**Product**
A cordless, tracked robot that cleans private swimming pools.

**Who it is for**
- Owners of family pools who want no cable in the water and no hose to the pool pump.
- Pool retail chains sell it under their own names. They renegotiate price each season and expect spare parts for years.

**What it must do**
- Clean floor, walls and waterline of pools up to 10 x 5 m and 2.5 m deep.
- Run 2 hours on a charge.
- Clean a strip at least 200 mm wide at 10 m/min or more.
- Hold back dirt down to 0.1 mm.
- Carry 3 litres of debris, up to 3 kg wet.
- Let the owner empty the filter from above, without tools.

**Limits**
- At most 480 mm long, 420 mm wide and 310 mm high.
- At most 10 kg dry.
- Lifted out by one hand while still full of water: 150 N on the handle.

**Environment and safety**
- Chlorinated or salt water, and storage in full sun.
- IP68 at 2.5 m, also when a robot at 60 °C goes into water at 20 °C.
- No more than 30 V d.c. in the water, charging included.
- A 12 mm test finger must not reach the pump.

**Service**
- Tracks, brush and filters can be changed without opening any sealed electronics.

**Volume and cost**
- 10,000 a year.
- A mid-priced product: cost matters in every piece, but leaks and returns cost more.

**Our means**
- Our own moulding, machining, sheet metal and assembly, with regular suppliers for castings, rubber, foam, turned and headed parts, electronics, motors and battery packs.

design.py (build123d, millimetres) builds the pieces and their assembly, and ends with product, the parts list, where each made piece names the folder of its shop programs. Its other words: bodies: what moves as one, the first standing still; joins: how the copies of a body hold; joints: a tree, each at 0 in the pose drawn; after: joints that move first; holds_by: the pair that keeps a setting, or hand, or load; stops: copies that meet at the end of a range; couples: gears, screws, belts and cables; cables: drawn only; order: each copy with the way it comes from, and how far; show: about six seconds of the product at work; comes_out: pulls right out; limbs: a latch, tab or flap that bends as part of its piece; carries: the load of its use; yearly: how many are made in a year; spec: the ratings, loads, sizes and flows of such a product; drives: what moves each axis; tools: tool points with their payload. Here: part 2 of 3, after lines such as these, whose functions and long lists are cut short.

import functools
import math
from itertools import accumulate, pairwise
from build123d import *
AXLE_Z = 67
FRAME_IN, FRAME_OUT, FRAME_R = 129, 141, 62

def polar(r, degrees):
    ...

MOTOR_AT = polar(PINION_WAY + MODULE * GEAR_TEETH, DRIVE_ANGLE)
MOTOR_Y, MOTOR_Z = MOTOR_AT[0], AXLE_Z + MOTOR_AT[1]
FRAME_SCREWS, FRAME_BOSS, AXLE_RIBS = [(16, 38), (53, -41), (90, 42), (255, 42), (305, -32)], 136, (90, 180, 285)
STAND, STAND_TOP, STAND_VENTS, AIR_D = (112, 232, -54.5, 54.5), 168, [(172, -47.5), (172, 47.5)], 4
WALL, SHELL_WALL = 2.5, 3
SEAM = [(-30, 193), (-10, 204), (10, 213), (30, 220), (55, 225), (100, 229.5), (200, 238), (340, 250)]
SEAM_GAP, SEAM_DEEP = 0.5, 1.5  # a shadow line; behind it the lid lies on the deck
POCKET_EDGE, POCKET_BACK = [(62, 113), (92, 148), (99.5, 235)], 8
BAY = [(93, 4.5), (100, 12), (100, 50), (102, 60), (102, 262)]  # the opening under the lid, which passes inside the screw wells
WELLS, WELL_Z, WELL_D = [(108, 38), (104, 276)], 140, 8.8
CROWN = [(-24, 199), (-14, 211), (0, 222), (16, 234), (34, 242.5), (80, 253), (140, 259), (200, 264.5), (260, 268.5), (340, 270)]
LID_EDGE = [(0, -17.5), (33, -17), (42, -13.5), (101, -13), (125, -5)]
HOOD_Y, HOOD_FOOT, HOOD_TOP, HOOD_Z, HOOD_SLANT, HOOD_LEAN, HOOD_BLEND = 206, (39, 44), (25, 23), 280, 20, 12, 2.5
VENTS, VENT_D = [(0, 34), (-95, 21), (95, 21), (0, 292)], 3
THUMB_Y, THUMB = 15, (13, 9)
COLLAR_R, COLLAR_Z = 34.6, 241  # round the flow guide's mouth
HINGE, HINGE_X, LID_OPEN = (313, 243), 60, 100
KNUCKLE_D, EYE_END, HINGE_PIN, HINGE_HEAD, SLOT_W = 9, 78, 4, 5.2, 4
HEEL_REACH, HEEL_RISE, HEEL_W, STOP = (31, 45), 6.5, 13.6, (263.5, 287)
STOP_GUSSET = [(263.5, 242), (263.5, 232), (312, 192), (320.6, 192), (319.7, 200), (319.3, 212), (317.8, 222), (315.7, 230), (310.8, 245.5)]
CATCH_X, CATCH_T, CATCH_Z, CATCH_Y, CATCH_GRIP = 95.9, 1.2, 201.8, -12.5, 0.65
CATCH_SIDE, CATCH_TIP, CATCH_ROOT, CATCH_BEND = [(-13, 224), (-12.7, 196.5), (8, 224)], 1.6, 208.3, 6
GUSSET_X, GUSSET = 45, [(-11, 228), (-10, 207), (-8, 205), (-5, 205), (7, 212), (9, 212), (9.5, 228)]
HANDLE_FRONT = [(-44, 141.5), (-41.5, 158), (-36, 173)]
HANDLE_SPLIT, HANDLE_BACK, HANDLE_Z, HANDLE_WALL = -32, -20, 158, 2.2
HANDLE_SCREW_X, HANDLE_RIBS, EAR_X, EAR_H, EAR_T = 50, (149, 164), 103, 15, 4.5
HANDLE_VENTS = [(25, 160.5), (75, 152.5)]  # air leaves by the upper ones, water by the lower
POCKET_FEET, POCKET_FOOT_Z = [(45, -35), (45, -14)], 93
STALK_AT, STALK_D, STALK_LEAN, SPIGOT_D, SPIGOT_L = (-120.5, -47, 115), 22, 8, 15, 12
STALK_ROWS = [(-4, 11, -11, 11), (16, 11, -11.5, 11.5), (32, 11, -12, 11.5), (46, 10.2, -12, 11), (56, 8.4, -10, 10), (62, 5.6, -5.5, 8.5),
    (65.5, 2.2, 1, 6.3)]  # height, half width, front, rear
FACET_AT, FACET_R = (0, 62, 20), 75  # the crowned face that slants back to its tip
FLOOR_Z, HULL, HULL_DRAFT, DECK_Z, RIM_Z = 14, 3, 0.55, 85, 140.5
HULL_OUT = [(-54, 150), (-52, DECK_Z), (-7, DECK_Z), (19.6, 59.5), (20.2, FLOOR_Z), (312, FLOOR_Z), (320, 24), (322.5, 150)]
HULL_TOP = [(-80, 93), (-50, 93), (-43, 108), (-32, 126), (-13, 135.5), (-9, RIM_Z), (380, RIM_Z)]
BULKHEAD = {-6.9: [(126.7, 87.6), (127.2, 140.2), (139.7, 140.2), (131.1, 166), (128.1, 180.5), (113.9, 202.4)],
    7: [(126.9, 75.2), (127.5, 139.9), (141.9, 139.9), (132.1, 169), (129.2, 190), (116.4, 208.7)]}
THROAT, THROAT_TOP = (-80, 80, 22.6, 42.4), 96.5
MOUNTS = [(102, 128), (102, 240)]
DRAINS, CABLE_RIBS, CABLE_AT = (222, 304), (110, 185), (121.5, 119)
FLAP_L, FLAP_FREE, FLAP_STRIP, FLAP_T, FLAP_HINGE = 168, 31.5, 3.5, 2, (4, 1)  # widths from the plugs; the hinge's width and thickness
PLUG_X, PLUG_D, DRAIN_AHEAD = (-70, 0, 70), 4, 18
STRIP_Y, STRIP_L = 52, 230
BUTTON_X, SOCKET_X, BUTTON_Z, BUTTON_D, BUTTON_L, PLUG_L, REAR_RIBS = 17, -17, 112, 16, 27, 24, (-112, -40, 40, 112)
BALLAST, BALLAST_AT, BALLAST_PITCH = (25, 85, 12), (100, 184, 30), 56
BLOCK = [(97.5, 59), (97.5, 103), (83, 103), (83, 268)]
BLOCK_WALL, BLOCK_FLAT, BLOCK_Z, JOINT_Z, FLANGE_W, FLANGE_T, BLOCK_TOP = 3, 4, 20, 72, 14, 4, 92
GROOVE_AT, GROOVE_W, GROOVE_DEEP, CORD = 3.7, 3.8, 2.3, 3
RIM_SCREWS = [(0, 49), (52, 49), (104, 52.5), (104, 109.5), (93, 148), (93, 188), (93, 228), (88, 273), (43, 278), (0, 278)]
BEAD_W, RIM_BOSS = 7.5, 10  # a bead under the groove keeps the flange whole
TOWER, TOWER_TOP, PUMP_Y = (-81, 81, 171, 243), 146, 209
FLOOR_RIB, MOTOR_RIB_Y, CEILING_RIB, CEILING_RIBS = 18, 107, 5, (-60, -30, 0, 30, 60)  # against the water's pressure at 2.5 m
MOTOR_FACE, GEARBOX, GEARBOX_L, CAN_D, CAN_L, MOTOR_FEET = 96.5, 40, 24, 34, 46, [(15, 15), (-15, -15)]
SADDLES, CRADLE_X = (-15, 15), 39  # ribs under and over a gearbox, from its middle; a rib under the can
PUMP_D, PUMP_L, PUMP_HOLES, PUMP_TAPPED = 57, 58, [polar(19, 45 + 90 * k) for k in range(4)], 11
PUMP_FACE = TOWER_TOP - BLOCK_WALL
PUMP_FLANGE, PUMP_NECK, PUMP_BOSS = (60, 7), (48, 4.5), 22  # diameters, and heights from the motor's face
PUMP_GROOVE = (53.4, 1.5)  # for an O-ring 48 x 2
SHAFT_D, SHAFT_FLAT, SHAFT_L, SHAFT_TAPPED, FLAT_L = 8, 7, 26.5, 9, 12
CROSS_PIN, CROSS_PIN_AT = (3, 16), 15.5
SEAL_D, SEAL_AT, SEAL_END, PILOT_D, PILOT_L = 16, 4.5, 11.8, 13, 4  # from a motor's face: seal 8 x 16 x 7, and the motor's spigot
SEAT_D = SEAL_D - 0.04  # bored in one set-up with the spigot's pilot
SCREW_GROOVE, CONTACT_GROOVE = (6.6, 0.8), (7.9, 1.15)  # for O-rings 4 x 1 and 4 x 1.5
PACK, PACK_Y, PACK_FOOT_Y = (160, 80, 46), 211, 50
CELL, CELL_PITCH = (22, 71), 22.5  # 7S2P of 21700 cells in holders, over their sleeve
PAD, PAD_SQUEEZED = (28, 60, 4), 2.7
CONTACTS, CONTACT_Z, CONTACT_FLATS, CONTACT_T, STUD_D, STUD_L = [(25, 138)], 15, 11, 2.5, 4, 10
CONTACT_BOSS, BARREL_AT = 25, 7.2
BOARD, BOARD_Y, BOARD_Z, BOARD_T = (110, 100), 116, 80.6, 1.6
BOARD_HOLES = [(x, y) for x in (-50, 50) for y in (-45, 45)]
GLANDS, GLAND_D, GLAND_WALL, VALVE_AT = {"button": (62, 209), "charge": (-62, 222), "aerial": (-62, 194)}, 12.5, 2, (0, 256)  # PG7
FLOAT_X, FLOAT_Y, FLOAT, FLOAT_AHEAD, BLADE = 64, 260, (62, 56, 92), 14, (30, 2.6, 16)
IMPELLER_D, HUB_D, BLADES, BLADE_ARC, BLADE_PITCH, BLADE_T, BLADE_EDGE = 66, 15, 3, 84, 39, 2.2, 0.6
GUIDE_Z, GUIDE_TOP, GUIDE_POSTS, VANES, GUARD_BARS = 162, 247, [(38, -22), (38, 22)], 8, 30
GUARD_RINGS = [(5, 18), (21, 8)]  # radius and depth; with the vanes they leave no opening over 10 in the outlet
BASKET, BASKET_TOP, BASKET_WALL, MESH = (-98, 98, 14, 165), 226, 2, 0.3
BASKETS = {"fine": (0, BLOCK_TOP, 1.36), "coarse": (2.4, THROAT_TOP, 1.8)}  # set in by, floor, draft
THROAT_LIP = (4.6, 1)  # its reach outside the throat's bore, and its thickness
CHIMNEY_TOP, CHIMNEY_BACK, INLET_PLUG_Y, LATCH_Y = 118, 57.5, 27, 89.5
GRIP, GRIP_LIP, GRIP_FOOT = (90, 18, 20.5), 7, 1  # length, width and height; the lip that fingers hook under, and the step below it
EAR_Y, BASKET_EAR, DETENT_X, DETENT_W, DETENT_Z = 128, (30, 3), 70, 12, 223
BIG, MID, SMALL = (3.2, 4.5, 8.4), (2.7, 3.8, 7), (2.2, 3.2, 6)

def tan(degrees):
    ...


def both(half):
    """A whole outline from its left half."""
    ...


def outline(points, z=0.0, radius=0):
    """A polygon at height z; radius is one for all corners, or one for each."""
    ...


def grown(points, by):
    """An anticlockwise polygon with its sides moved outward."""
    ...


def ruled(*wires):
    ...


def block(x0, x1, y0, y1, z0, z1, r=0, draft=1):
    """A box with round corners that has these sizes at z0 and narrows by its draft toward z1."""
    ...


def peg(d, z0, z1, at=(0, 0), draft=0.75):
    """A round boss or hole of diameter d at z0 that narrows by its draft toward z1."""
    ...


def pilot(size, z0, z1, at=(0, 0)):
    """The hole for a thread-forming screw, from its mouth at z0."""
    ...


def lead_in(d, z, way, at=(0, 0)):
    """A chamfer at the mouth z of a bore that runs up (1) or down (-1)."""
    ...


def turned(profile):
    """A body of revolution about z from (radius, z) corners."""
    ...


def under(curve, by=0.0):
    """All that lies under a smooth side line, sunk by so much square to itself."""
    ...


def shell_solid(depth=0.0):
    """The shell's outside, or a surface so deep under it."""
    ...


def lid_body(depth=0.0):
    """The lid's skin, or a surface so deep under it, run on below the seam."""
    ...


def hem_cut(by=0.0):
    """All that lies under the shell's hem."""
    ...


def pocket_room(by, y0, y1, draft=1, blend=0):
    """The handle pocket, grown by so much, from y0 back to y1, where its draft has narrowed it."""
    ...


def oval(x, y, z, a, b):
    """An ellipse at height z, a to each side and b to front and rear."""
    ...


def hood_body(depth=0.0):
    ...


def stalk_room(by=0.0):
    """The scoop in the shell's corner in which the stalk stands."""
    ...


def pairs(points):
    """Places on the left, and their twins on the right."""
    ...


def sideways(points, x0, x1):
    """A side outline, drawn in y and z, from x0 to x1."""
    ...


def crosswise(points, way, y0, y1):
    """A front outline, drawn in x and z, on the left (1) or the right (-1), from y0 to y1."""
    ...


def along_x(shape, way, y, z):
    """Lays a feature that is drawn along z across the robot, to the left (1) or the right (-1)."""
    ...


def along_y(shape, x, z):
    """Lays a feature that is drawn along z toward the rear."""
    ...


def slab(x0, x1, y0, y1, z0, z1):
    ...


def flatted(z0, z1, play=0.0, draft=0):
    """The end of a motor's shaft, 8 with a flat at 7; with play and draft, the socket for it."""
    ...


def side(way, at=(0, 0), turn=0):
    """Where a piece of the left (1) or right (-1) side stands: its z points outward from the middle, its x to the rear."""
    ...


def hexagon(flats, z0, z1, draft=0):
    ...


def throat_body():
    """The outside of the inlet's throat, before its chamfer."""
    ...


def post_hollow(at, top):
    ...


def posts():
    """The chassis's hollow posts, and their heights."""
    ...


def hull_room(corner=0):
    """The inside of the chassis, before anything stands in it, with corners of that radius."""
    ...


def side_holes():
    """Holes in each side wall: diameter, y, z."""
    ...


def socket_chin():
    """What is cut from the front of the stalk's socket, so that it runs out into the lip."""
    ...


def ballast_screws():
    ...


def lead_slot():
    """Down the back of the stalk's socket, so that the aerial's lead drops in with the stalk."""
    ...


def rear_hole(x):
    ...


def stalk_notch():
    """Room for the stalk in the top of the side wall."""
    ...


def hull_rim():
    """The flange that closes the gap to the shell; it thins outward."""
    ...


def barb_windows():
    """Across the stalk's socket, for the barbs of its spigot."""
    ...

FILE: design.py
def make_chassis():
    x0, x1, y0, y1 = THROAT
    floor = FLOOR_Z + HULL
    with BuildPart() as chassis:
        add(sideways(HULL_OUT, -FRAME_IN, FRAME_IN) & sideways([*HULL_TOP, (380, 0), (-80, 0)], -200, 200))
        add(hull_rim())
        add(hull_room(HULL / 2), mode=Mode.SUBTRACT)

        # The inlet's throat, chamfered to find the basket's hole
        throat = throat_body()
        add(throat.chamfer(1.3, None, throat.faces().sort_by(Axis.Z)[-1].edges()))
        add(block(x0, x1, y0, y1, FLOOR_Z, THROAT_TOP + 1, 3, 0.75), mode=Mode.SUBTRACT)

        # Posts for shell and block, bosses for the ballast, and seats for the pocket's feet
        for at, top in posts():
            add([peg(16.8, floor - 1, top - 14, at, 1), peg(BIG[2], top - 14, top, at)])
            add([post_hollow(at, top), pilot(BIG, top, top - 20, at)], mode=Mode.SUBTRACT)
        for at in ballast_screws():
            add(peg(BIG[2], floor - 1, BALLAST_AT[2], at))
            add(pilot(BIG, BALLAST_AT[2], floor - 0.7, at), mode=Mode.SUBTRACT)
        for at in pairs(POCKET_FEET):
            add(peg(14, DECK_Z + 1, POCKET_FOOT_Z, at, 2))
            add([peg(9.2, DECK_Z, POCKET_FOOT_Z - HULL, at, 2), peg(BIG[1], DECK_Z, POCKET_FOOT_Z, at, 0)], mode=Mode.SUBTRACT)

        # Ribs; the notches in those at the sides hold the aerial's lead
        for x, y in pairs([(CABLE_AT[0], y) for y in CABLE_RIBS]):
            reach = sorted((x - math.copysign(6, x), math.copysign(FRAME_IN - 1, x)))
            add(block(*reach, y - 1.6, y + 1.6, floor - 1, CABLE_AT[1] + 4, draft=0.5))
            add(block(x - 1.7, x + 1.7, y - 3, y + 3, CABLE_AT[1] + 5, CABLE_AT[1] - 1.8), mode=Mode.SUBTRACT)
        inside = sideways(grown(HULL_OUT, -1), -200, 200)
        add([block(x - 1.7, x + 1.7, HULL_OUT[5][0] - 5, 330, floor - 1, RIM_Z - 12, draft=0.5) & inside for x in REAR_RIBS])
        back = max(BULKHEAD)  # the bulkhead leans on these four, and the ramps of the middle two guide the basket
        ramp = sideways([(back - 0.3, 60), (16.9, 60), (16.6, 99), (9.5, 111), (back + 0.15, 111)], -50, 50)
        for way in (1, -1):
            add(block(*sorted((way * 113, way * (FRAME_IN - 0.8))), back - 0.3, back + 3, 60, RIM_Z - 2, draft=0.5) & inside)
            add(block(way * 40 - 1.4, way * 40 + 1.4, 0, 20, 60, 112, draft=0.5) & ramp & inside)

        # Drain grids, holes for the flaps' plugs and the contacts, and holes in the walls
        with BuildSketch(Plane.XY.offset(FLOOR_Z)):
            with Locations(*[(0, y - DRAIN_AHEAD) for y in DRAINS]), GridLocations(13, 1, 12, 1):
                RectangleRounded(10, 18, 2)
            with Locations(*[(x, y) for x in PLUG_X for y in (*DRAINS, STRIP_Y)]):
                Circle(PLUG_D / 2)
            with Locations(*pairs(CONTACTS)):
                Circle(CONTACT_BOSS / 2 + 0.2)
        extrude(amount=HULL, mode=Mode.SUBTRACT)
        add([along_x(peg(d, FRAME_IN - 4, FRAME_IN, draft=0), way, y, z) for d, y, z in side_holes() for way in (1, -1)], mode=Mode.SUBTRACT)
        add([rear_hole(x) for x in (BUTTON_X, SOCKET_X)], mode=Mode.SUBTRACT)

        # Bosses that locate the track frames, and take their screws from outside
        bosses = [(way, y, AXLE_Z + z) for y, z in FRAME_SCREWS for way in (1, -1)]
        add([along_x(peg(BIG[2], FRAME_IN, FRAME_BOSS), *at) for at in bosses])
        add([along_x(pilot(BIG, FRAME_BOSS, FRAME_IN - 4), *at) for at in bosses], mode=Mode.SUBTRACT)

        # The stalk's socket
        x, y, top = STALK_AT
        add((peg(STALK_D + 1, DECK_Z + 1, top, (x, y), 1) & slab(-FRAME_IN, 0, -100, 0, 0, top)) - socket_chin())
        bore = peg(SPIGOT_D, top, DECK_Z + HULL, (x + 0.5, y), 0.5) - block(x - 20, x + 20, y - 20, y - 3, DECK_Z, top - SPIGOT_L - 0.5)
        add([bore, lead_in(SPIGOT_D, top, -1, (x + 0.5, y)), lead_slot(), barb_windows(), stalk_notch()], mode=Mode.SUBTRACT)
    return chassis.part


@functools.cache
def shell_skin():
    return shell_solid() - stalk_room() - [peg(WELL_D, WELL_Z + WALL, 270, at, -0.6) for at in pairs(WELLS)]


@functools.cache
def shell_room():
    return shell_solid(SHELL_WALL) - stalk_room(SHELL_WALL) - [peg(WELL_D + 4, WELL_Z, 270, at, -0.6) for at in pairs(WELLS)]


def hollowed(skin, room):
    """The wall between two bodies that stand on one plane."""
    outer, inner = (body.faces().sort_by(Axis.Z)[0] for body in (skin, room))
    return Solid(Shell([*(skin.faces() - [outer]), *(room.faces() - [inner]), Face(outer.outer_wire(), [inner.outer_wire()])])).fix()


@functools.cache
def shell_openings():
    """The handle's mouth, the filter bay and the holes in the screw wells."""
    bay = ruled(*(outline(grown(both(BAY), by), z, [12 * (y == BAY[-1][1]) for _, y in both(BAY)]) for by, z in ((0, 200), (1.2, 300))))
    return [pocket_room(0.2, -70, POCKET_BACK + 4), bay, *(peg(BIG[1], WELL_Z - 1, WELL_Z + 5, at, 0) for at in pairs(WELLS))]


def shell_eye(way):
    return along_x(peg(KNUCKLE_D, HINGE_X, EYE_END, draft=0.6), way, *HINGE)


def shell_eye_bore(way):
    """The pin's hole, and the groove along which its head comes in."""
    return along_x(peg(HINGE_PIN - 0.08, HINGE_X, EYE_END, draft=0) + peg(HINGE_HEAD + 0.4, EYE_END, EYE_END + 25, draft=-0.5), way, *HINGE)


def hinge_slot(way):
    x = way * HINGE_X
    return block(x - SLOT_W / 2, x + SLOT_W / 2, BAY[-1][1] - 5, HINGE[0] + 8, HINGE[1] - KNUCKLE_D / 2 - 0.5, 270, draft=-0.6)


def lid_stop(way):
    """A raised box on the deck, the gussets that tie it to the rear wall, and the room in it up to the face that the heel meets."""
    x, (y0, y1), roof, half = way * HINGE_X, STOP, HINGE[1] + HEEL_RISE, HEEL_W / 2 + 0.8
    gussets = [sideways(STOP_GUSSET, at - 2, at + 2) & block(at - 1.2, at + 1.2, y0 - 5, 330, 247, 190, draft=0.5) for at in (x - half - 1.4, x + half + 1.4)]
    low, lean = HINGE[1] - 5, (HEEL_RISE + 5) * tan(3.5)
    ends = sideways([(y0 + WALL, low), (y1 - WALL, low), (y1 - WALL - lean, roof), (y0 + WALL + lean, roof)], x - 20, x + 20)
    room = block(x - half, x + half, y0, y1, low, roof) & ends
    return block(x - half - WALL, x + half + WALL, y0, y1, HINGE[1], roof + SHELL_WALL, 2), gussets, room


def make_shell():
    with BuildPart() as shell:
        add(hollowed(shell_skin(), shell_room()))
        add(hem_cut(), mode=Mode.SUBTRACT)
        add(shell_openings(), mode=Mode.SUBTRACT)

        # The hinge's eyes and stops
        boxes, gussets, rooms = zip(*(lid_stop(way) for way in (1, -1)))
        add([*boxes, *gussets[0], *gussets[1], shell_eye(1), shell_eye(-1)])
        add([*rooms, *(cut(way) for way in (1, -1) for cut in (hinge_slot, shell_eye_bore))], mode=Mode.SUBTRACT)
    return shell.part


def lid_plan():
    return Solid.extrude(Face(outline(both([*LID_EDGE, (125, 340)]), 150)), (0, 0, 150))


def hood_mouth():
    return Plane((0, HOOD_Y + HOOD_LEAN, HOOD_Z), z_dir=(0, tan(HOOD_SLANT), 1))


def lid_catch(way):
    """A triangular tab under the lid's front corner. The groove behind its swell snaps over the pocket's bead, and lets go at a pull on the lip."""
    tip, groove, back, z = CATCH_SIDE[1][1], -CATCH_GRIP - 0.1, -CATCH_T - 0.2, CATCH_Z
    side_view = Plane.YZ.offset(-110) * Face(outline(CATCH_SIDE, 0, [0, CATCH_TIP, 0]))
    inner = [(back - 0.2, 225), (back, z + 3), (back - 0.18, z + 1.8), (back - 0.18, z - 0.2), (back + 0.05, z - 1.4), (back + 0.1, tip)]
    outer = [(groove, tip), (groove + 0.05, z - 2.3), (0, z - 1), (0, z - 0.6), (groove, z), (groove, z + 1.4), (-0.2, z + 4), (-0.05, 225)]
    return crosswise([(CATCH_X + a, h) for a, h in inner + outer], way, -20, 20) & Solid.extrude(side_view, (220, 0, 0))


def heel_face():
    """The ends of the face that lies level under the stop when the lid is open, as they stand when it is shut."""
    return [tuple(Vector(HINGE) + Vector(-reach, HEEL_RISE).rotate(Axis.Z, LID_OPEN))[:2] for reach in HEEL_REACH]


def hinge_blade(way):
    """The sides of a hinge rib, which thickens toward the rear."""
    plan = [(way * HINGE_X + a, b) for a, b in both([(1.1, 40), (1.1, 200), (1.6, 270), (1.6, 330)])]
    return ruled(outline(grown(plan, 12 * tan(0.5)), 269), outline(grown(plan, -60 * tan(0.5)), 197))


def hinge_rib(way):
    """A rib that holds the basket down; then its knuckle, its heel, and the heel's cross bar."""
    x, (y, z), low, blade = way * HINGE_X, HINGE, BASKET_TOP + BASKET_WALL + 0.4, hinge_blade(way)
    near, far = heel_face()
    bar = [near, far, (far[0] + 3, far[1] + 0.1), (near[0] + 4, near[1] - 0.3)]
    rib = sideways([(46, 252), (60, low), (250, low), (y - 3, z - 7), (y, z), (y, 272), (46, 272)], x - 2, x + 2)
    heel = sideways([(250, low), (296, 199), *bar[1:], (y - 2.3, z - 7), (y - 2.3, z), (y + 1.5, z + 4), (y - 1.9, z + 6), (250, z)], x - 2, x + 2)
    return rib & blade & lid_body(WALL / 2), (heel + along_x(peg(KNUCKLE_D, HINGE_X - 2, HINGE_X + 2, draft=0), way, y, z)) & blade, sideways(bar,
        x - HEEL_W / 2, x + HEEL_W / 2)


def make_lid():
    with BuildPart() as lid:
        add([lid_body(), hood_body().split(hood_mouth(), Keep.BOTTOM)])
        crown = lid.faces().sort_by_distance((0, LATCH_Y, 300))[0]
        fillet(crown.inner_wires()[0].edges(), HOOD_BLEND)
        add([lid_body(WALL), hood_body(WALL)], mode=Mode.SUBTRACT)
        add(lid_plan(), mode=Mode.INTERSECT)
        add(under(SEAM), mode=Mode.SUBTRACT)
        add(under(SEAM, -SEAM_GAP) - lid_body(SEAM_DEEP), mode=Mode.SUBTRACT)

        # A collar leads the jet from the flow guide into the hood
        collar = peg(2 * COLLAR_R + 4, COLLAR_Z, 275, (0, PUMP_Y), -0.6) - peg(2 * COLLAR_R, COLLAR_Z, 275, (0, PUMP_Y)) - lead_in(2 * COLLAR_R, COLLAR_Z, 1,
            (0, PUMP_Y))
        add(collar & (lid_body(WALL / 2) + hood_body(WALL / 2).split(hood_mouth(), Keep.BOTTOM)))

        # Under it: catches, gussets for the lip; a rib that shuts the gap over the pocket
        catches = [lid_catch(way) for way in (1, -1)]
        gussets = [sideways(GUSSET, x - 2, x + 2) & block(x - 0.9, x + 0.9, -20, 20, 229, 200, draft=0.6) for x in (-GUSSET_X, GUSSET_X)]
        rib = block(-116, 116, POCKET_BACK + 0.2, POCKET_BACK + 2.4, 232, 205, draft=0.6)
        rib = (rib - under(SEAM, -0.1)) + ((rib & block(-97.2, 97.2, 0, 20, 232, 205, draft=0.6)) - under(SEAM, SHELL_WALL + 0.2))
        add([piece & lid_body(WALL / 2) for piece in (rib, *catches, *gussets)])

        # The thumb mark with its three ribs, and the vents
        with BuildSketch(Plane.XY.offset(220)) as thumb:
            with Locations((0, THUMB_Y)):
                Ellipse(*THUMB)
                with Locations((0, -4.5), (0, 4.5)):
                    Rectangle(13, 1.8, mode=Mode.SUBTRACT)
                Rectangle(19, 1.8, mode=Mode.SUBTRACT)
        add(extrude(thumb.sketch, 20, mode=Mode.PRIVATE) - under(CROWN, 0.7), mode=Mode.SUBTRACT)
        add([peg(VENT_D, 222, 274, at, 0) for at in VENTS], mode=Mode.SUBTRACT)

        # The hinge
        add([shape for way in (1, -1) for shape in hinge_rib(way)])
        add([along_x(peg(HINGE_PIN + 0.25, HINGE_X - 3, HINGE_X + 3, draft=0), way, *HINGE) for way in (1, -1)], mode=Mode.SUBTRACT)
    return lid.part


def make_handle_pocket():
    ear = EAR_H / 2 + 0.8
    with BuildPart() as pocket:
        add(pocket_room(WALL, -70, POCKET_BACK + WALL, blend=8 + WALL))
        add(shell_solid(SHELL_WALL + 0.3), mode=Mode.INTERSECT)

        # A ribbed bracket and a notch for each ear of the handle
        for way in (1, -1):
            boss = peg(BIG[2], HANDLE_BACK, HANDLE_BACK + 12.5, (way * EAR_X, 0))
            plate = block(*sorted((way * 90, way * (EAR_X + 5))), -ear, ear, HANDLE_BACK, HANDLE_BACK + HULL, 3)
            ribs = [block(*sorted((way * 90, way * (EAR_X + 1))), z - 1.1, z + 1.1, HANDLE_BACK + 1, HANDLE_BACK + 12) for z in (-7, 0, 7)]
            notch = block(*sorted((way * 85, way * 101)), 0.6 - ear, ear - 0.6, HANDLE_BACK, -60, draft=-3.5)
            hole = pilot(BIG, HANDLE_BACK, HANDLE_BACK + 12.5, (way * EAR_X, 0))
            add([along_y(shape, 0, HANDLE_Z) for shape in (boss, plate)])
            add([along_y(shape, 0, HANDLE_Z) for shape in ribs])
            add([along_y(shape, 0, HANDLE_Z) for shape in (hole, notch)], mode=Mode.SUBTRACT)

        # Feet
        for at in pairs(POCKET_FEET):
            add(peg(BIG[2], POCKET_EDGE[0][1] - 1, POCKET_FOOT_Z, at))
            add(pilot(BIG, POCKET_FOOT_Z, POCKET_EDGE[0][1] - 2, at), mode=Mode.SUBTRACT)
        add(pocket_room(0, -75, POCKET_BACK, blend=8), mode=Mode.SUBTRACT)

        # Beads for the lid's catches, which run on to the back wall so that they draw
        tip = CATCH_X - CATCH_GRIP
        bead = [(tip + 2, CATCH_Z - 1.4), (tip + 2, CATCH_Z + 1), (tip + 1.4, CATCH_Z + 1.5), (tip, CATCH_Z + 0.5), (tip, CATCH_Z + 0.1)]
        for way in (1, -1):
            ends = ((CATCH_Y, bead), (POCKET_BACK - 3, grown(bead, 0.15)))
            add(ruled(*(Wire.make_polygon([(way * x, y, z) for x, z in corners]) for y, corners in ends)))
    return pocket.part


def handle_half(front, depth=0.0):
    """The front or the back of the handle, or the room so deep inside it."""
    low, high, past = HANDLE_FRONT[0][1] - 0.7 + depth, HANDLE_FRONT[-1][1] + 0.5 - depth, HANDLE_SPLIT + bool(depth) * (1 if front else -1)
    with BuildSketch(Plane.YZ.offset(-110)) as section:
        with BuildLine():
            if front:
                arc = [(y + depth * 1.05, z + depth * way) for (y, z), way in zip(HANDLE_FRONT, (1, 0, -1))]
                ThreePointArc(*arc)
                Polyline(arc[-1], (past, high), (past, low), arc[0])
            else:
                Polyline((past, low), (HANDLE_BACK - depth, low + 2), (HANDLE_BACK - depth, high - 4), (past, high), close=True)
        make_face()
        fillet([v for v in section.vertices() if abs(v.X - past) > 1], 3.2 - depth)
    return Solid.extrude(section.sketch.face(), (220, 0, 0)) & pocket_room(-0.4 - depth, -60, -10, -1 if front else 1.5)


def handle_ribs(front):
    """Ribs along the inside of a half."""
    way = -1 if front else 1
    rib = block(-100, 100, -0.8, 0.8, HANDLE_SPLIT + way * 13, HANDLE_SPLIT + way * 0.2, draft=0.6)
    return [along_y(rib, 0, z) & handle_half(front, HANDLE_WALL / 2) for z in HANDLE_RIBS]


def make_handle_front():
    with BuildPart() as handle:
        add(handle_half(True))
        add(handle_half(True, HANDLE_WALL), mode=Mode.SUBTRACT)
        add(handle_ribs(True))
        for x in (-HANDLE_SCREW_X, HANDLE_SCREW_X):
            add(along_y(peg(MID[2], -40.5, HANDLE_SPLIT + 3), x, HANDLE_Z - 2))
            add(along_y(pilot(MID, HANDLE_SPLIT + 3, -40), x, HANDLE_Z - 2), mode=Mode.SUBTRACT)
    return handle.part


def make_handle_back():
    with BuildPart() as handle:
        add(handle_half(False))
        add(handle_half(False, HANDLE_WALL), mode=Mode.SUBTRACT)
        add(handle_ribs(False))
        for way in (1, -1):
            ear = block(*sorted((way * 88, way * (EAR_X + 5))), -EAR_H / 2, EAR_H / 2, HANDLE_BACK - EAR_T, HANDLE_BACK, 3)
            add(along_y(ear, 0, HANDLE_Z))
            add(along_y(peg(BIG[1], HANDLE_BACK - EAR_T, HANDLE_BACK, draft=-0.75), way * EAR_X, HANDLE_Z), mode=Mode.SUBTRACT)
            well = (way * HANDLE_SCREW_X, HANDLE_Z - 2)  # for a screw into the front half
            add(along_y(peg(11.5, HANDLE_BACK - 1, HANDLE_SPLIT + 3), *well))
            add(along_y(peg(7.4, HANDLE_SPLIT + 5.5, HANDLE_BACK, draft=-0.75), *well), mode=Mode.SUBTRACT)
            add(along_y(peg(MID[1], HANDLE_BACK, HANDLE_SPLIT, draft=0), *well), mode=Mode.SUBTRACT)
        add([along_y(peg(AIR_D, HANDLE_BACK, HANDLE_SPLIT, draft=0), *at) for at in pairs(HANDLE_VENTS)], mode=Mode.SUBTRACT)
    return handle.part


def stalk_bore():  # for the aerial
    return ruled(oval(0.3, 1, -16, 4.5, 4.5), oval(0.3, 1, 46, 3.9, 3.9), oval(0.3, 2.5, 57, 2, 2))

def make_stalk():
    """Drawn along its own axis; foot and spigot are square to the socket."""
    upright = Rot(STALK_LEAN, 0, 0)
    with BuildPart() as stalk:
        add(Solid.make_loft([oval(0, (a + b) / 2, h, w, (b - a) / 2) for h, w, a, b in STALK_ROWS]))
        add(slab(-20, 20, -20, 20, FACET_AT[2], 70) - Solid.make_sphere(FACET_R).translate(FACET_AT), mode=Mode.SUBTRACT)
        add(slab(-20, 20, -20, 20, -20, 0).moved(upright), mode=Mode.SUBTRACT)
        barbs = both([(SPIGOT_D / 2 - 0.8, 0.5 - SPIGOT_L), (SPIGOT_D / 2 + 0.7, 3 - SPIGOT_L), (SPIGOT_D / 2 + 0.7, 4.1 - SPIGOT_L)])
        spigot = peg(SPIGOT_D, 1, -SPIGOT_L, draft=0.5) + Solid.extrude(Face(Wire.make_polygon([(x, -2.6, z) for x, z in barbs])), (0, 5.2, 0))
        add(spigot.moved(upright * Pos(0.5, 0)))
        add(stalk_bore(), mode=Mode.SUBTRACT)
    return stalk.part


def plug(x, way=1):
    """A pull-through plug for a hole in a wall of the chassis's thickness."""
    r = PLUG_D / 2
    return turned([(0, 0), (r, 0), (r, way * HULL), (r + 0.7, way * HULL), (r - 0.7, way * (HULL + 2.5)), (0, way * (HULL + 2.5))]).translate((x, 0, 0))


def make_flap():  # a plate on a thin web, which opens wide at 0.004 bar and springs shut
    wide, thin = FLAP_HINGE
    root, plate = -FLAP_STRIP, -FLAP_STRIP - wide
    with BuildPart() as flap:
        add(block(-FLAP_L / 2, FLAP_L / 2, -FLAP_FREE, FLAP_STRIP, 0, -FLAP_T, 3, 0))
        add(sideways([(root, -thin), (root + 0.4, -FLAP_T), (plate - 0.4, -FLAP_T), (plate, -thin)], -FLAP_L, FLAP_L), mode=Mode.SUBTRACT)
        add([plug(x) for x in PLUG_X])
    return flap.part


def make_suction_strip():
    with BuildPart() as strip:
        add(sideways([(-5, 0), (-5, -2), (3, -2), (4, 2 - FLOOR_Z), (5.4, 2 - FLOOR_Z), (6, 0)], -STRIP_L / 2, STRIP_L / 2))
        add([plug(x) for x in PLUG_X])
    return strip.part


# ---- Sealed block


def block_outline(by, z):
    """The T of the sealed block, so far outside the wall's inner face."""
    convex = max(2 + by, 1.6)
    step = min(convex, 14)
    return outline(grown(both(BLOCK), by), z, [convex, step, 0, convex + 4, convex + 4, 0, step, convex])


def block_body(by, z, corner=0):
    """The block from its joint to height z, narrowing by its draft, with a corner of that radius there."""
    body = ruled(block_outline(by, JOINT_Z), block_outline(by - abs(z - JOINT_Z) * tan(1), z))
    return body.fillet(corner, body.faces().sort_by(Axis.Z)[0 if z < JOINT_Z else -1].edges()) if corner else body


def seal_bore(stock=0.0):
    """The pilot for a motor's spigot and the seat of its seal, from the motor's face, with so much stock."""
    bore, seat = PILOT_D / 2 - stock, SEAT_D / 2 - stock
    return turned([(0, -1), (bore, -1), (bore, SEAL_AT), (seat, SEAL_AT), (seat, SEAL_END - 0.6 - stock * 1.4), (SEAL_D / 2 + 0.4, SEAL_END), (0, SEAL_END)])


def motor_place(way):
    return side(way, MOTOR_AT) * Pos(0, 0, MOTOR_FACE)


def gearbox_seat(way, foot):
    """A rib up the wall, with a small flat where a foot of the gearbox bears."""
    _, y, z = (motor_place(way) * Pos(foot)).position
    side_line = [(-(z - BLOCK_Z) * tan(0.75), BLOCK_Z + 1), (0, z - 3.5), (0, z + 3.5), (2, z + 4.5), (2, BLOCK_Z + 1)]
    return crosswise([(MOTOR_FACE + a, h) for a, h in side_line], way, y - 3.5, y + 3.5)


def rim_gusset(at):
    """Ties a rim screw's boss to the nearest place on the tub's wall."""
    top = Vector(*at, JOINT_Z - FLANGE_T)
    way = block_outline(1, top.Z).closest_points(Vertex(top))[0] - top
    return block(2, way.length, -1.1, 1.1, 0, -RIM_BOSS).moved(Plane(top, x_dir=way, z_dir=(0, 0, 1)).location)


def make_block_tub(stock=0.0):
    floor, under_flange, under_bead = BLOCK_Z + BLOCK_FLAT, JOINT_Z - FLANGE_T, JOINT_Z - GROOVE_DEEP - 3.6
    with BuildPart() as tub:
        # Body, flange and bead, lugs for the chassis's posts, and bosses for the rim screws and the contacts
        add([block_body(BLOCK_WALL, BLOCK_Z, BLOCK_WALL), ruled(block_outline(FLANGE_W, JOINT_Z), block_outline(FLANGE_W - 0.1, under_flange))])
        add(ruled(block_outline(BEAD_W, under_flange), block_outline(BEAD_W - 1.3, under_bead)))
        for x, y in pairs(MOUNTS):
            add(block(*sorted((x - math.copysign(14, x), x + math.copysign(7, x))), y - 9, y + 9, JOINT_Z, under_flange, 4))
        add([shape for at in both(RIM_SCREWS) for shape in (peg(MID[2], under_flange, under_flange - RIM_BOSS, at), rim_gusset(at))])
        for at in pairs(CONTACTS):  # a hexagon holds the contact while its nut is tightened
            add([peg(CONTACT_BOSS, BLOCK_Z + 1, CONTACT_Z, at, 2), peg(CONTACT_FLATS + 6, CONTACT_Z, CONTACT_Z - 2, at, 2)])
            add(hexagon(CONTACT_FLATS + 0.3, CONTACT_Z - 2, CONTACT_Z, 1).translate(at), mode=Mode.SUBTRACT)
        add(block_body(0, floor, BLOCK_WALL / 2), mode=Mode.SUBTRACT)

        # Each gearmotor lies on ribs, with its spigot in the boss of its seal; no screw pierces the wall
        for way in (1, -1):
            add([peg(SEAL_D + 7, 1, SEAL_END, draft=1).moved(motor_place(way)), *(gearbox_seat(way, at) for at in MOTOR_FEET)])
            add(seal_bore(stock).moved(motor_place(way)), mode=Mode.SUBTRACT)
            reach = sorted((way * (MOTOR_FACE - GEARBOX_L - 6), way * (MOTOR_FACE + 1)))
            add([block(*reach, MOTOR_Y + y - 1.3, MOTOR_Y + y + 1.3, floor - 1, MOTOR_Z - GEARBOX / 2) for y in SADDLES])
            rib = block(way * CRADLE_X - 1.2, way * CRADLE_X + 1.2, MOTOR_Y - 12, MOTOR_Y + 12, floor - 1, MOTOR_Z - 13)
            add(rib - peg(CAN_D, 0, -GEARBOX_L - CAN_L, draft=0).moved(motor_place(way)))

        # The gasket's groove, and the holes
        with BuildSketch(Plane.XY.offset(JOINT_Z)):
            add(Face(block_outline(GROOVE_AT + GROOVE_W / 2, 0)))
            add(Face(block_outline(GROOVE_AT - GROOVE_W / 2, 0)), mode=Mode.SUBTRACT)
        extrude(amount=GROOVE_DEEP, dir=(0, 0, -1), mode=Mode.SUBTRACT)
        add([pilot(MID, JOINT_Z, under_flange - RIM_BOSS, at) for at in both(RIM_SCREWS)], mode=Mode.SUBTRACT)
        with Locations(*[(*at, JOINT_Z) for at in pairs(MOUNTS)]):
            Hole(BIG[1] / 2, FLANGE_T)
        for at in pairs(CONTACTS):
            add(peg(CONTACT_BOSS - 5.4, floor, CONTACT_Z + BLOCK_WALL, at, 2), mode=Mode.SUBTRACT)
            add([peg(STUD_D + 0.2, CONTACT_Z, floor, at, 0), peg(CONTACT_GROOVE[0], CONTACT_Z, CONTACT_Z + CONTACT_GROOVE[1], at, 0)], mode=Mode.SUBTRACT)

        # Three ribs across the floor, two of which are the battery's cradle, with the bosses for its clamp
        wall, cradle, holder = BLOCK[-1][0] + 1, PACK[1] / 2 + 1.4, PACK[1] / 2 - 2.5
        add([block(-wall, wall, y - 1.2, y + 1.2, floor - 1, floor + FLOOR_RIB, draft=0.6) for y in (MOTOR_RIB_Y, PACK_Y - cradle, PACK_Y + cradle)])
        for way in (1, -1):
            at = (0, PACK_Y + way * PACK_FOOT_Y)
            add(peg(MID[2] + 0.4, floor - 1, floor + FLOOR_RIB, at))
            add(pilot(MID, floor + FLOOR_RIB, floor, at), mode=Mode.SUBTRACT)
            add([block(*sorted((way * (PACK[0] / 2 + 0.2), way * wall)), y - 1, y + 1, floor - 1, floor + 12) for y in (PACK_Y - holder, PACK_Y + holder)])
    return tub.part


def tower_room():
    x0, x1, y0, y1 = TOWER
    room = block(x0 + BLOCK_WALL, x1 - BLOCK_WALL, y0 + BLOCK_WALL, y1 - BLOCK_WALL, BLOCK_TOP - BLOCK_FLAT - 1, PUMP_FACE, 7, 1.5)
    return room.fillet(BLOCK_WALL / 2, room.faces().sort_by(Axis.Z)[-1].edges())


def board_screws():
    return [(x, BOARD_Y + y) for x, y in BOARD_HOLES]


def guide_posts():
    return pairs([(x, PUMP_Y + y) for x, y in GUIDE_POSTS])


def saddle(way, y):
    """A rib that holds a gearbox down, with a finger behind it."""
    top, back, ceiling = MOTOR_Z + GEARBOX / 2, MOTOR_FACE - GEARBOX_L - 0.1, BLOCK_TOP - BLOCK_FLAT + 1
    line = [(BLOCK[0][0] + 1, ceiling), (BLOCK[0][0] + 1, JOINT_Z + 1), (MOTOR_FACE - 2, JOINT_Z + 1), (MOTOR_FACE - 3, top), (back, top), (back - 0.05, top - 4),
        (back - 1.5, top - 7), (back - 5, top - 7), (back - 9, ceiling)]
    return crosswise(line, way, y - 2, y + 2) & block(-120, 120, y - 1.3, y + 1.3, ceiling, top - 8, draft=0.6)


def make_block_cover():
    ceiling, pump, (neck, seat) = BLOCK_TOP - BLOCK_FLAT, (0, PUMP_Y), PUMP_NECK
    with BuildPart() as cover:
        # Body, flange, and the pump motor's tower with the seat of the pump's flange
        add([block_body(BLOCK_WALL, BLOCK_TOP), block_body(FLANGE_W, JOINT_Z + FLANGE_T), block(*TOWER, BLOCK_TOP - 1, TOWER_TOP, 10, 1.5)])
        add([block_body(0, ceiling, BLOCK_WALL / 2), tower_room()], mode=Mode.SUBTRACT)
        add(peg(PUMP_FLANGE[0], TOWER_TOP, PUMP_FACE + seat, pump, 5))
        add([peg(neck + 0.2, PUMP_FACE, PUMP_FACE + seat, pump, 0), peg(PUMP_GROOVE[0], PUMP_FACE + seat - PUMP_GROOVE[1], PUMP_FACE + seat, pump, 0)],
            mode=Mode.SUBTRACT)

        # Ribs under the ceiling, and outside those whose ramps guide the basket
        add([block(x - 1.1, x + 1.1, BLOCK[0][1] - 1, TOWER[2] + BLOCK_WALL - 0.2, ceiling + 1, ceiling - CEILING_RIB) for x in CEILING_RIBS])
        foot = JOINT_Z + FLANGE_T - 1
        flare = [(95, BLOCK_TOP - 1), (95.3, 98), (103, 114), (104.2, 114), (105, foot), (99, foot), (99, BLOCK_TOP - 1)]
        guide = sideways([(162.2, BLOCK_TOP - 1), (163.4, TOWER_TOP - 10), (169, TOWER_TOP - 1), (173.4, TOWER_TOP - 1), (172, BLOCK_TOP - 1)], -50, 50)
        for way in (1, -1):
            add([saddle(way, MOTOR_Y + y) for y in SADDLES])
            add([crosswise(flare, way, y - 2, y + 2) & block(-120, 120, y - 1.4, y + 1.4, foot, 115, draft=0.5) for y in (70, 92)])
            add(guide & block(way * 40 - 1.3, way * 40 + 1.3, 150, 180, BLOCK_TOP - 1, TOWER_TOP, draft=0.5))

        # Posts for the flow guide and the board, and for each float a boss with two blades
        add([peg(MID[2] + 0.4, TOWER_TOP, GUIDE_Z, at) for at in guide_posts()])
        add([pilot(MID, GUIDE_Z, TOWER_TOP, at) for at in guide_posts()], mode=Mode.SUBTRACT)
        add([peg(SMALL[2], ceiling, BOARD_Z, at) for at in board_screws()])
        add([pilot(SMALL, BOARD_Z, ceiling + 1.5, at) for at in board_screws()], mode=Mode.SUBTRACT)
        wide, thick, high = BLADE
        for x in (-FLOAT_X, FLOAT_X):
            add(block(x - wide / 2, x + wide / 2, FLOAT_Y - thick / 2, FLOAT_Y + thick / 2, BLOCK_TOP, BLOCK_TOP + high - 2, draft=0.6))
            add(peg(BIG[2], BLOCK_TOP, BLOCK_TOP + high, (x, FLOAT_Y)))
            add(pilot(BIG, BLOCK_TOP + high, BLOCK_TOP + 1, (x, FLOAT_Y)), mode=Mode.SUBTRACT)

        with Locations(*[(*at, JOINT_Z + FLANGE_T) for at in both(RIM_SCREWS)]):
            Hole(MID[1] / 2, FLANGE_T)
        for at in GLANDS.values():
            add([peg(GLAND_D + 0.2, PUMP_FACE, TOWER_TOP, at, 0), peg(26, PUMP_FACE, TOWER_TOP - GLAND_WALL, at, 10)], mode=Mode.SUBTRACT)
        add(peg(GLAND_D + 0.2, ceiling, BLOCK_TOP, VALVE_AT, -0.5), mode=Mode.SUBTRACT)
    return cover.part


def make_pump_flange():  # carries the pump motor and its seal, and leads the motor's heat into the water
    (rim, top), (neck, seat), (groove, deep) = PUMP_FLANGE, PUMP_NECK, SCREW_GROOVE
    with BuildPart() as flange:
        with BuildSketch(Plane.XZ):
            Polygon((0, 0), (neck / 2 - 0.5, 0), (neck / 2, 0.5), (neck / 2, seat), (rim / 2, seat), (rim / 2, top - 0.5), (rim / 2 - 0.5, top),
                (PUMP_BOSS / 2, top), (PUMP_BOSS / 2, SEAL_END - 0.5), (PUMP_BOSS / 2 - 0.5, SEAL_END), (0, SEAL_END), align=None)
        revolve(axis=Axis.Z)
        add(seal_bore(), mode=Mode.SUBTRACT)
        with Locations(*[(*at, top) for at in PUMP_HOLES]):
            CounterBoreHole(4.3 / 2, groove / 2, deep)
    return flange.part


def make_block_gasket():
    middle = JOINT_Z - GROOVE_DEEP / 2
    half_section = [(CORD / 2, 0), (CORD / 2, 0.6), (0.5, CORD / 2)]  # half width and height, from the middle to a lip
    with BuildPart() as gasket:
        for way in (1, -1):
            outer, inner = (ruled(*(block_outline(GROOVE_AT + out * w, middle + way * h) for w, h in half_section)) for out in (1, -1))
            add(outer - inner)
    return gasket.part


def clamp_profile():
    """The underside of the battery clamp, from its front foot to its rear one."""
    foot, top = BLOCK_Z + BLOCK_FLAT + FLOOR_RIB, BLOCK_Z + BLOCK_FLAT + (PACK[2] + CELL_PITCH + CELL[0]) / 2 + PAD_SQUEEZED
    half = [(PACK_FOOT_Y + 5, foot), (PACK[1] / 2 + 2.1, foot), (PACK[1] / 2 + 0.3, top)]
    return [(PACK_Y - y, z) for y, z in half] + [(PACK_Y + y, z) for y, z in half[::-1]]


def make_battery_clamp():
    line = clamp_profile()
    outer = [(y + a, z + WALL) for (y, z), a in zip(line, (0, -WALL, -WALL, WALL, WALL, 0))]
    with BuildPart() as clamp:
        add(sideways(line + outer[::-1], -16, 16) & block(-15, 15, 0, 400, line[0][1], line[2][1] + WALL + 1))
        add([peg(MID[1], line[0][1], line[0][1] + WALL, (0, PACK_Y + way * PACK_FOOT_Y), 0) for way in (1, -1)], mode=Mode.SUBTRACT)
    return clamp.part


def make_contact():  # a water electrode
    with BuildPart() as contact:
        Cylinder(STUD_D / 2, STUD_L, align=(Align.CENTER, Align.CENTER, Align.MIN))
        chamfer(contact.edges().filter_by(GeomType.CIRCLE).sort_by(Axis.Z)[-1], 0.5)
        add(hexagon(CONTACT_FLATS, -CONTACT_T, 0))
    return contact.part


def make_main_board():
    with BuildPart() as board:
        with BuildSketch():
            RectangleRounded(*BOARD, 3)
            with Locations(*BOARD_HOLES):
                Circle(SMALL[1] / 2, mode=Mode.SUBTRACT)
        extrude(amount=BOARD_T)
    return board.part


def make_float():
    (w, d, h), (wide, thick, high) = FLOAT, BLADE
    with BuildPart() as part:
        add(block(-w / 2, w / 2, -FLOAT_AHEAD, d - FLOAT_AHEAD, 0, h, 8, 2))
        fillet(part.faces().sort_by(Axis.Z)[-1].edges(), 4)
        add([block(-wide / 2 - 0.3, wide / 2 + 0.3, -thick / 2 - 0.1, thick / 2 + 0.1, 0, high - 1.5, draft=0.6), peg(BIG[2] + 0.3, 0, high + 1)],
            mode=Mode.SUBTRACT)
        add(peg(12.6, high + 0.4, h, draft=-1), mode=Mode.SUBTRACT)  # a well for the washer, which squeezes its floor
    return part.part


# ---- Pump


def blade(k, r0, r1):
    """A twisted vane between two radii on the impeller's left-handed screw line; its leading and trailing edges thin toward the tip."""
    sections = []
    for n in range(5):
        angle = BLADE_ARC * n / 4
        z = SHAFT_L - 5 + BLADE_PITCH * angle / 360
        root, tip = BLADE_T / 2, (BLADE_EDGE + (BLADE_T - BLADE_EDGE) * n * (4 - n) / 4) / 2
        sections.append(Wire.make_polygon([(*polar(r, 360 * k / BLADES - angle), z + h) for r, h in ((r0, -root), (r1, -tip), (r1, tip), (r0, root))]))
    return Solid.make_loft(sections)


def make_impeller():
    with BuildPart() as impeller:
        add(turned([(0, SHAFT_L - FLAT_L + 0.4), (HUB_D / 2 - 0.3, SHAFT_L - FLAT_L + 0.4), (HUB_D / 2, SHAFT_L - 7), (HUB_D / 2 - 0.15, SHAFT_L + 8),
            (0, SHAFT_L + 8)]))
        add([blade(k, HUB_D / 2 - 1, IMPELLER_D / 2) for k in range(BLADES)])
        add([flatted(SHAFT_L - FLAT_L, SHAFT_L, 0.04, 0.5), peg(4.3, SHAFT_L, SHAFT_L + WALL, draft=0), peg(9.4, SHAFT_L + 8, SHAFT_L + WALL)],
            mode=Mode.SUBTRACT)
    return impeller.part


def guide_bore():
    r = IMPELLER_D / 2 + 1
    return [(r + 1.5, GUIDE_Z), (r + 0.2, GUIDE_Z + 2), (r, GUIDE_Z + 18), (r - 2.4, GUIDE_TOP)]


def make_flow_guide():
    bore = guide_bore()
    with BuildPart() as guide:
        add(turned([*bore, (bore[3][0] + WALL, GUIDE_TOP), (bore[2][0] + WALL, bore[2][1]), (bore[1][0] + WALL, GUIDE_Z + WALL),
            (bore[0][0] + WALL, GUIDE_Z + WALL), (bore[0][0] + WALL, GUIDE_Z)]))
        for x, y in pairs(GUIDE_POSTS):
            add(block(bore[0][0] + 0.5, math.hypot(x, y) + 5, -5, 5, GUIDE_Z, GUIDE_Z + WALL, 2).rotate(Axis.Z, math.degrees(math.atan2(y, x))))
            add(peg(MID[1], GUIDE_Z, GUIDE_Z + WALL, (x, y), 0), mode=Mode.SUBTRACT)
        add([block(4, bore[3][0] + 1.5, -1, 1, GUIDE_TOP, GUIDE_TOP - 18).rotate(Axis.Z, 360 * k / VANES) for k in range(VANES)])  # straighten the jet and keep fingers out
        add([turned([(r - 1, GUIDE_TOP), (r - 0.7, GUIDE_TOP - h), (r + 0.7, GUIDE_TOP - h), (r + 1, GUIDE_TOP)]) for r, h in GUARD_RINGS])
        bar = block(bore[0][0], bore[0][0] + WALL, -1, 1, GUIDE_Z, TOWER_TOP + 0.3, draft=0.6)  # bars round the intake leave slots of 5.5
        add([bar.rotate(Axis.Z, 360 * k / GUARD_BARS) for k in range(GUARD_BARS)])
    return guide.part


# ---- Filter


def basket_body(kind, depth=0.0, z0=None, z1=BASKET_TOP):
    """A basket's outside, or a surface so deep inside it, between two heights."""
    inset, floor, draft = BASKETS[kind]
    x0, x1, y0, y1 = BASKET
    by = inset + depth + (BASKET_TOP - z1) * tan(draft)
    return block(x0 + by, x1 - by, y0 + by, y1 - by, z1, floor + depth if z0 is None else z0, 16 - by, draft)


def mesh(kind):  # heat-welded into the moulded frame, against which the flow presses it
    low, high = (CHIMNEY_TOP + 3 if kind == "coarse" else BLOCK_TOP + 8), BASKET_TOP - 6
    with BuildPart() as sleeve:
        add(basket_body(kind, BASKET_WALL, low, high))
        add(basket_body(kind, BASKET_WALL + MESH, low, high), mode=Mode.SUBTRACT)
    return sleeve.part


def basket_frame(kind):
    x0, x1, y0, y1 = BASKET
    low, high = (CHIMNEY_TOP + 6 if kind == "coarse" else BLOCK_TOP + 11), BASKET_TOP - 9
    rows = [(low, (low + high) / 2 - 2.5), ((low + high) / 2 + 2.5, high)]
    with BuildPart() as frame:
        add(basket_body(kind))
        add(basket_body(kind, BASKET_WALL), mode=Mode.SUBTRACT)
        add([slab(x - 17.5, x + 17.5, y0 - 1, y1 + 1, *z) for x in (-60, -20, 20, 60) for z in rows], mode=Mode.SUBTRACT)
        add([slab(x0 - 1, x1 + 1, LATCH_Y + y - 17.5, LATCH_Y + y + 17.5, *z) for y in (-40, 0, 40) for z in rows], mode=Mode.SUBTRACT)
    return frame.part


def chimney_room():
    return block(THROAT[0] - 1, THROAT[1] + 1, THROAT[2] + 0.6, CHIMNEY_BACK, THROAT_TOP, CHIMNEY_TOP - HULL, 3)


def basket_ear(way, play=0.0):
    """A finger hold that reaches from the coarse basket over the fine one; with play, its notch."""
    (wide, thick), edge = BASKET_EAR, BASKET[1]
    return block(*sorted((way * (edge - 3.4), way * (edge + 2.5))), EAR_Y - wide / 2 - play, EAR_Y + wide / 2 + play, BASKET_TOP, BASKET_TOP - thick - play)


def detent_places():
    """In the front and the rear rim, with y pointing outward."""
    return [Pos(x, y, DETENT_Z) * Rot(0, 0, turn) for x in (-DETENT_X, DETENT_X) for y, turn in ((BASKET[2], 180), (BASKET[3], 0))]


def make_fine_basket():
    x0, x1, y0, y1 = THROAT
    with BuildPart() as basket:
        add(basket_frame("fine"))

        # Ribs on which the coarse basket stands, and two horns that enter its chimney, so that it goes in one way only
        add(block(x0 - 4, x1 + 4, CHIMNEY_BACK - 0.2, CHIMNEY_BACK + 2, BLOCK_TOP + 1, THROAT_TOP))
        add([block(x - 1, x + 1, 18, 150, BLOCK_TOP + 1, THROAT_TOP) for x in (x0 - 3, x1 + 3)])
        horn = sideways([(y1 + 4, BLOCK_TOP + 1), (CHIMNEY_BACK - 6, 110), (CHIMNEY_BACK - 3, 110), (CHIMNEY_BACK - 1.4, BLOCK_TOP + 1)], x0, x1)
        add([horn & block(x - 1, x + 1, y1, CHIMNEY_BACK, BLOCK_TOP + 1, 111) for x in (x0 + 3, x1 - 3)])

        # The hole for the throat with its chamfer, notches for the coarse basket's ears, and windows for its detents
        hole = [(x0, y0), (x1, y0), (x1, y1), (x0, y1)]
        add(ruled(*(outline(grown(hole, by), BLOCK_TOP + h, by + 2.7) for by, h in ((3, 0), (1.8, 1.2), (1.8, BASKET_WALL)))), mode=Mode.SUBTRACT)
        add([basket_ear(way, 0.3) for way in (1, -1)], mode=Mode.SUBTRACT)
        add([slab(-DETENT_W / 2 - 0.5, DETENT_W / 2 + 0.5, -3, 1, -1.4, 0.8).moved(place) for place in detent_places()], mode=Mode.SUBTRACT)
    return basket.part


def make_throat_lip():  # moulded under the fine basket's floor; drawn as the throat stretches it, from a hole 0.3 tighter all round
    (x0, x1, y0, y1), (reach, thick) = THROAT, THROAT_LIP
    with BuildPart() as lip:
        add(block(x0 - reach, x1 + reach, y0 - reach, y1 + reach, BLOCK_TOP, BLOCK_TOP - thick, reach + 2.7))
        add(throat_body(), mode=Mode.SUBTRACT)
    return lip.part


def make_coarse_basket():
    x0, x1, y0, y1 = THROAT
    inset, mouth = BASKETS["coarse"][0], (INLET_PLUG_Y + FLAP_STRIP + 1, CHIMNEY_BACK - 2)
    with BuildPart() as basket:
        add(basket_frame("coarse"))

        # A chimney over the inlet keeps the debris in; the flap lies on its mouth, hinged at the wall, and opens into the basket
        add(block(x0 - 3, x1 + 3, y0 - 6, CHIMNEY_BACK + 2, THROAT_TOP + 1, CHIMNEY_TOP, 3) & basket_body("coarse", 0.5))
        add(chimney_room(), mode=Mode.SUBTRACT)
        with BuildSketch(Plane.XY.offset(CHIMNEY_TOP)):
            with Locations((0, sum(mouth) / 2)):
                RectangleRounded(x1 - x0 - 2, mouth[1] - mouth[0], 3)
            with Locations(*[(x, INLET_PLUG_Y) for x in PLUG_X]):
                Circle(PLUG_D / 2)
        extrude(amount=-HULL, mode=Mode.SUBTRACT)

        # Ears to lift it by, and detents that keep it in the fine basket when that is tipped out
        detent = sideways([(-inset - 0.5, -2.6), (1.1 - inset, -0.4), (1.1 - inset, 0), (-inset - 0.5, 1.6)], -DETENT_W / 2, DETENT_W / 2)
        add([basket_ear(1), basket_ear(-1), *(detent.moved(place) for place in detent_places())])
    return basket.part


def grip_room():
    long, wide, high = GRIP
    return block(2 - long / 2, long / 2 - 2, LATCH_Y + 2 - wide / 2, LATCH_Y + wide / 2 - 2, BASKET_TOP, BASKET_TOP + high - 0.5, 5, 2)


def latch_window(way):
    x, low, top = BASKET[1], BASKET_TOP - 9.1, BASKET_TOP + BASKET_WALL
    window = block(*sorted((way * (x - 2.4), way * (x + 2))), LATCH_Y - 8, LATCH_Y + 8, top, low, draft=3.5)
    return window & slab(0, way * (x + 0.2), LATCH_Y - 10, LATCH_Y + 10, low, top)


def make_basket_cover():
    (x0, x1, y0, y1), (long, wide, high) = BASKET, GRIP
    top, inset = BASKET_TOP + BASKET_WALL, BASKETS["coarse"][0] + BASKET_WALL + 0.4
    with BuildPart() as cover:
        add([block(x0, x1, y0, y1, BASKET_TOP, top, 16), block(-long / 2, long / 2, LATCH_Y - wide / 2, LATCH_Y + wide / 2, top, top + high - WALL, 7, 2)])
        add([block(-long / 2, long / 2, LATCH_Y - wide / 2 - GRIP_LIP, LATCH_Y + wide / 2 + GRIP_LIP, *z, 7, 10)
            for z in ((top, top + GRIP_FOOT), (top + high - WALL, top + high))])
        lip = block(x0 + inset, x1 - inset, y0 + inset, y1 - inset, BASKET_TOP, BASKET_TOP - 5, 16 - inset, 3)  # enters the coarse basket
        inset += 1.6
        add(lip - block(x0 + inset, x1 - inset, y0 + inset, y1 - inset, BASKET_TOP - 5, BASKET_TOP, 16 - inset))
        add([block(x0 + inset - 0.5, x1 - inset + 0.5, y - 0.8, y + 0.8, BASKET_TOP, BASKET_TOP - 9) for y in (LATCH_Y - 10, LATCH_Y + 10)])  # carry the load to the grip
        for way in (1, -1):  # latches that catch in the fine basket's windows, and let go when their tabs are pressed inward
            hook = [(0.4, top + 10), (0.2, top), (0.2, BASKET_TOP - 9.1), (-1.6, BASKET_TOP - 9.1), (-1.6, BASKET_TOP - 9.8), (0.6, BASKET_TOP - 14),
                (1.6, BASKET_TOP - 14), (1.9, BASKET_TOP), (1.9, top), (1.7, top + 10)]
            add(slab(way * (x1 - 3), way * (x1 + 1.9), LATCH_Y - 11, LATCH_Y + 11, BASKET_TOP, top))
            add(latch_window(way), mode=Mode.SUBTRACT)
            arm = crosswise([(x1 + a, z) for a, z in hook], way, LATCH_Y - 9, LATCH_Y + 9)
            add([arm & block(x0 - 4, x1 + 4, LATCH_Y - 8, LATCH_Y + 8, top, top + reach, draft=3.5) for reach in (13, -17)])
        add(grip_room(), mode=Mode.SUBTRACT)
    return cover.part


# ---- Bought parts


def pan_screw(d, length, head, high, tip):
    with BuildPart() as screw:
        add(turned([(0, -length), (d / 2 - min(tip, 0.4 * d), -length), (d / 2, tip - length), (d / 2, 0), (head / 2, 0), (head / 2, high * 0.55),
            (head * 0.33, high), (0, high)]))
        with Locations((0, 0, high)):
            Box(d, d / 5, high, mode=Mode.SUBTRACT)
            Box(d / 5, d, high, mode=Mode.SUBTRACT)
    return screw.part


def make_tapping_screw(d, length):
    head, high = {2.9: (5.5, 2.4), 3.5: (6.6, 2.9), 4.2: (8, 3.5)}[d]
    return pan_screw(d, length, head, high, 0.8 * d)


def make_machine_screw(length):  # M4
    return pan_screw(4, length, 8, 3.1, 0.5)


def make_nut(d, flats, high):
    with BuildPart() as nut:
        add(hexagon(flats, 0, high))
        Cylinder(d / 2, 3 * high, mode=Mode.SUBTRACT)
    return nut.part


def make_ring(bore, d, high):
    with BuildPart() as ring:
        with BuildSketch():
            Circle(d / 2)
            Circle(bore / 2, mode=Mode.SUBTRACT)
        extrude(amount=high)
    return ring.part


def make_o_ring(bore, cord):
    with BuildPart() as ring:
        Torus((bore + cord) / 2, cord / 2)
    return ring.part


def make_shaft_seal():  # 8 x 16 x 7, its sprung lip toward the water
    r, rim = SHAFT_D / 2, SEAL_D / 2
    with BuildPart() as seal:
        with BuildSketch(Plane.XZ):
            Polygon((r + 0.6, 0), (rim - 0.4, 0), (rim + 0.1, 0.8), (rim + 0.1, 7), (rim - 1, 7), (rim - 1, 1.6),
                    (r + 1.8, 1.6), (r + 1.8, 6), (r + 0.6, 6), (r - 0.15, 5), (r + 0.6, 3), align=None)
        revolve(axis=Axis.Z)
    return seal.part


def motor_face():
    """A motor's spigot, and the bore for its shaft."""
    spigot = PILOT_D / 2 - 0.03
    return turned([(0, -1), (spigot, -1), (spigot, PILOT_L - 0.5), (spigot - 0.5, PILOT_L), (0, PILOT_L)]), peg(SHAFT_D + 0.1, -12, PILOT_L, draft=0)


def make_gearmotor():
    spigot, bore = motor_face()
    with BuildPart() as motor:
        add([block(-GEARBOX / 2, GEARBOX / 2, -GEARBOX / 2, GEARBOX / 2, -1, -GEARBOX_L, 3, 0), spigot, *(peg(6.8, -1, 0, at, 0) for at in MOTOR_FEET)])
        add([peg(CAN_D, -GEARBOX_L, 6 - GEARBOX_L - CAN_L, draft=0), peg(CAN_D - 4, 6 - GEARBOX_L - CAN_L, -GEARBOX_L - CAN_L, draft=0)])  # the can, and the Hall sensor's cap
        add(bore, mode=Mode.SUBTRACT)
    return motor.part


def make_pump_motor():
    spigot, bore = motor_face()
    r = PUMP_D / 2
    with BuildPart() as motor:
        with BuildSketch(Plane.XZ):  # two end shields, with the stator between them
            Polygon((0, -PUMP_L), (r - 2, -PUMP_L), (r, 2 - PUMP_L), (r, 13 - PUMP_L), (r - 0.6, 13 - PUMP_L),
                    (r - 0.6, -11), (r, -11), (r, -1), (r - 1, 0), (0, 0), align=None)
        revolve(axis=Axis.Z)
        add(spigot)
        add([bore, *(peg(4, -PUMP_TAPPED, 0, at, 0) for at in PUMP_HOLES)], mode=Mode.SUBTRACT)
    return motor.part


def motor_shaft(flat):
    """With a tapped end, and a flat or else a cross hole."""
    with BuildPart() as shaft:
        add([peg(SHAFT_D, -12, SHAFT_L - FLAT_L * flat, draft=0), *([flatted(SHAFT_L - FLAT_L, SHAFT_L)] if flat else [])])
        chamfer(shaft.faces().sort_by(Axis.Z)[-1].edges(), 0.4)
        add(peg(4, SHAFT_L - SHAFT_TAPPED, SHAFT_L, draft=0), mode=Mode.SUBTRACT)
        if not flat:
            with Locations(cross_pin_place()):
                Cylinder(CROSS_PIN[0] / 2, CROSS_PIN[1], mode=Mode.SUBTRACT)
    return shaft.part


def cross_pin_place():
    return Pos(0, 0, CROSS_PIN_AT) * Rot(0, 90, 0)


def make_cross_pin():  # a slotted spring pin, drawn as it sits in its hole
    d, length = CROSS_PIN
    with BuildPart() as pin:
        Cylinder(d / 2, length)
        chamfer(pin.edges().filter_by(GeomType.CIRCLE), 0.3)
        Cylinder(d / 2 - 0.6, length, mode=Mode.SUBTRACT)
        Box(d, 0.36, length, align=(Align.MIN, Align.CENTER, Align.CENTER), mode=Mode.SUBTRACT)
    return pin.part


def make_battery():
    (length, width, high), (d, cell) = PACK, CELL
    with BuildPart() as pack:
        with BuildSketch(Plane.XZ):  # fourteen cells under a sleeve
            with Locations((0, high / 2)):
                Rectangle(6 * CELL_PITCH + d / 2, high - 6)
                with GridLocations(CELL_PITCH, CELL_PITCH, 7, 2):
                    Circle(d / 2)
        extrude(amount=cell / 2, both=True)
        for y in (-cell / 2, width / 2):  # the holders' ends, with the strips and the protection board
            with BuildSketch(Plane.XZ.offset(-y)):
                with Locations((0, high / 2)):
                    RectangleRounded(length, high, 6)
            extrude(amount=(width - cell) / 2)
    return pack.part


def make_button():  # with an M8 socket in its back
    with BuildPart() as button:
        add(turned([(0, -BUTTON_L), (4, -BUTTON_L), (4, 7 - BUTTON_L), (7, 7 - BUTTON_L), (7, -15), (BUTTON_D / 2, -15), (BUTTON_D / 2, 0), (9, 0), (9, 1.2),
            (8, 2), (6.3, 2), (6.3, 1.4), (6, 1.4), (6, 2.3), (0, 2.3)]))
    return button.part
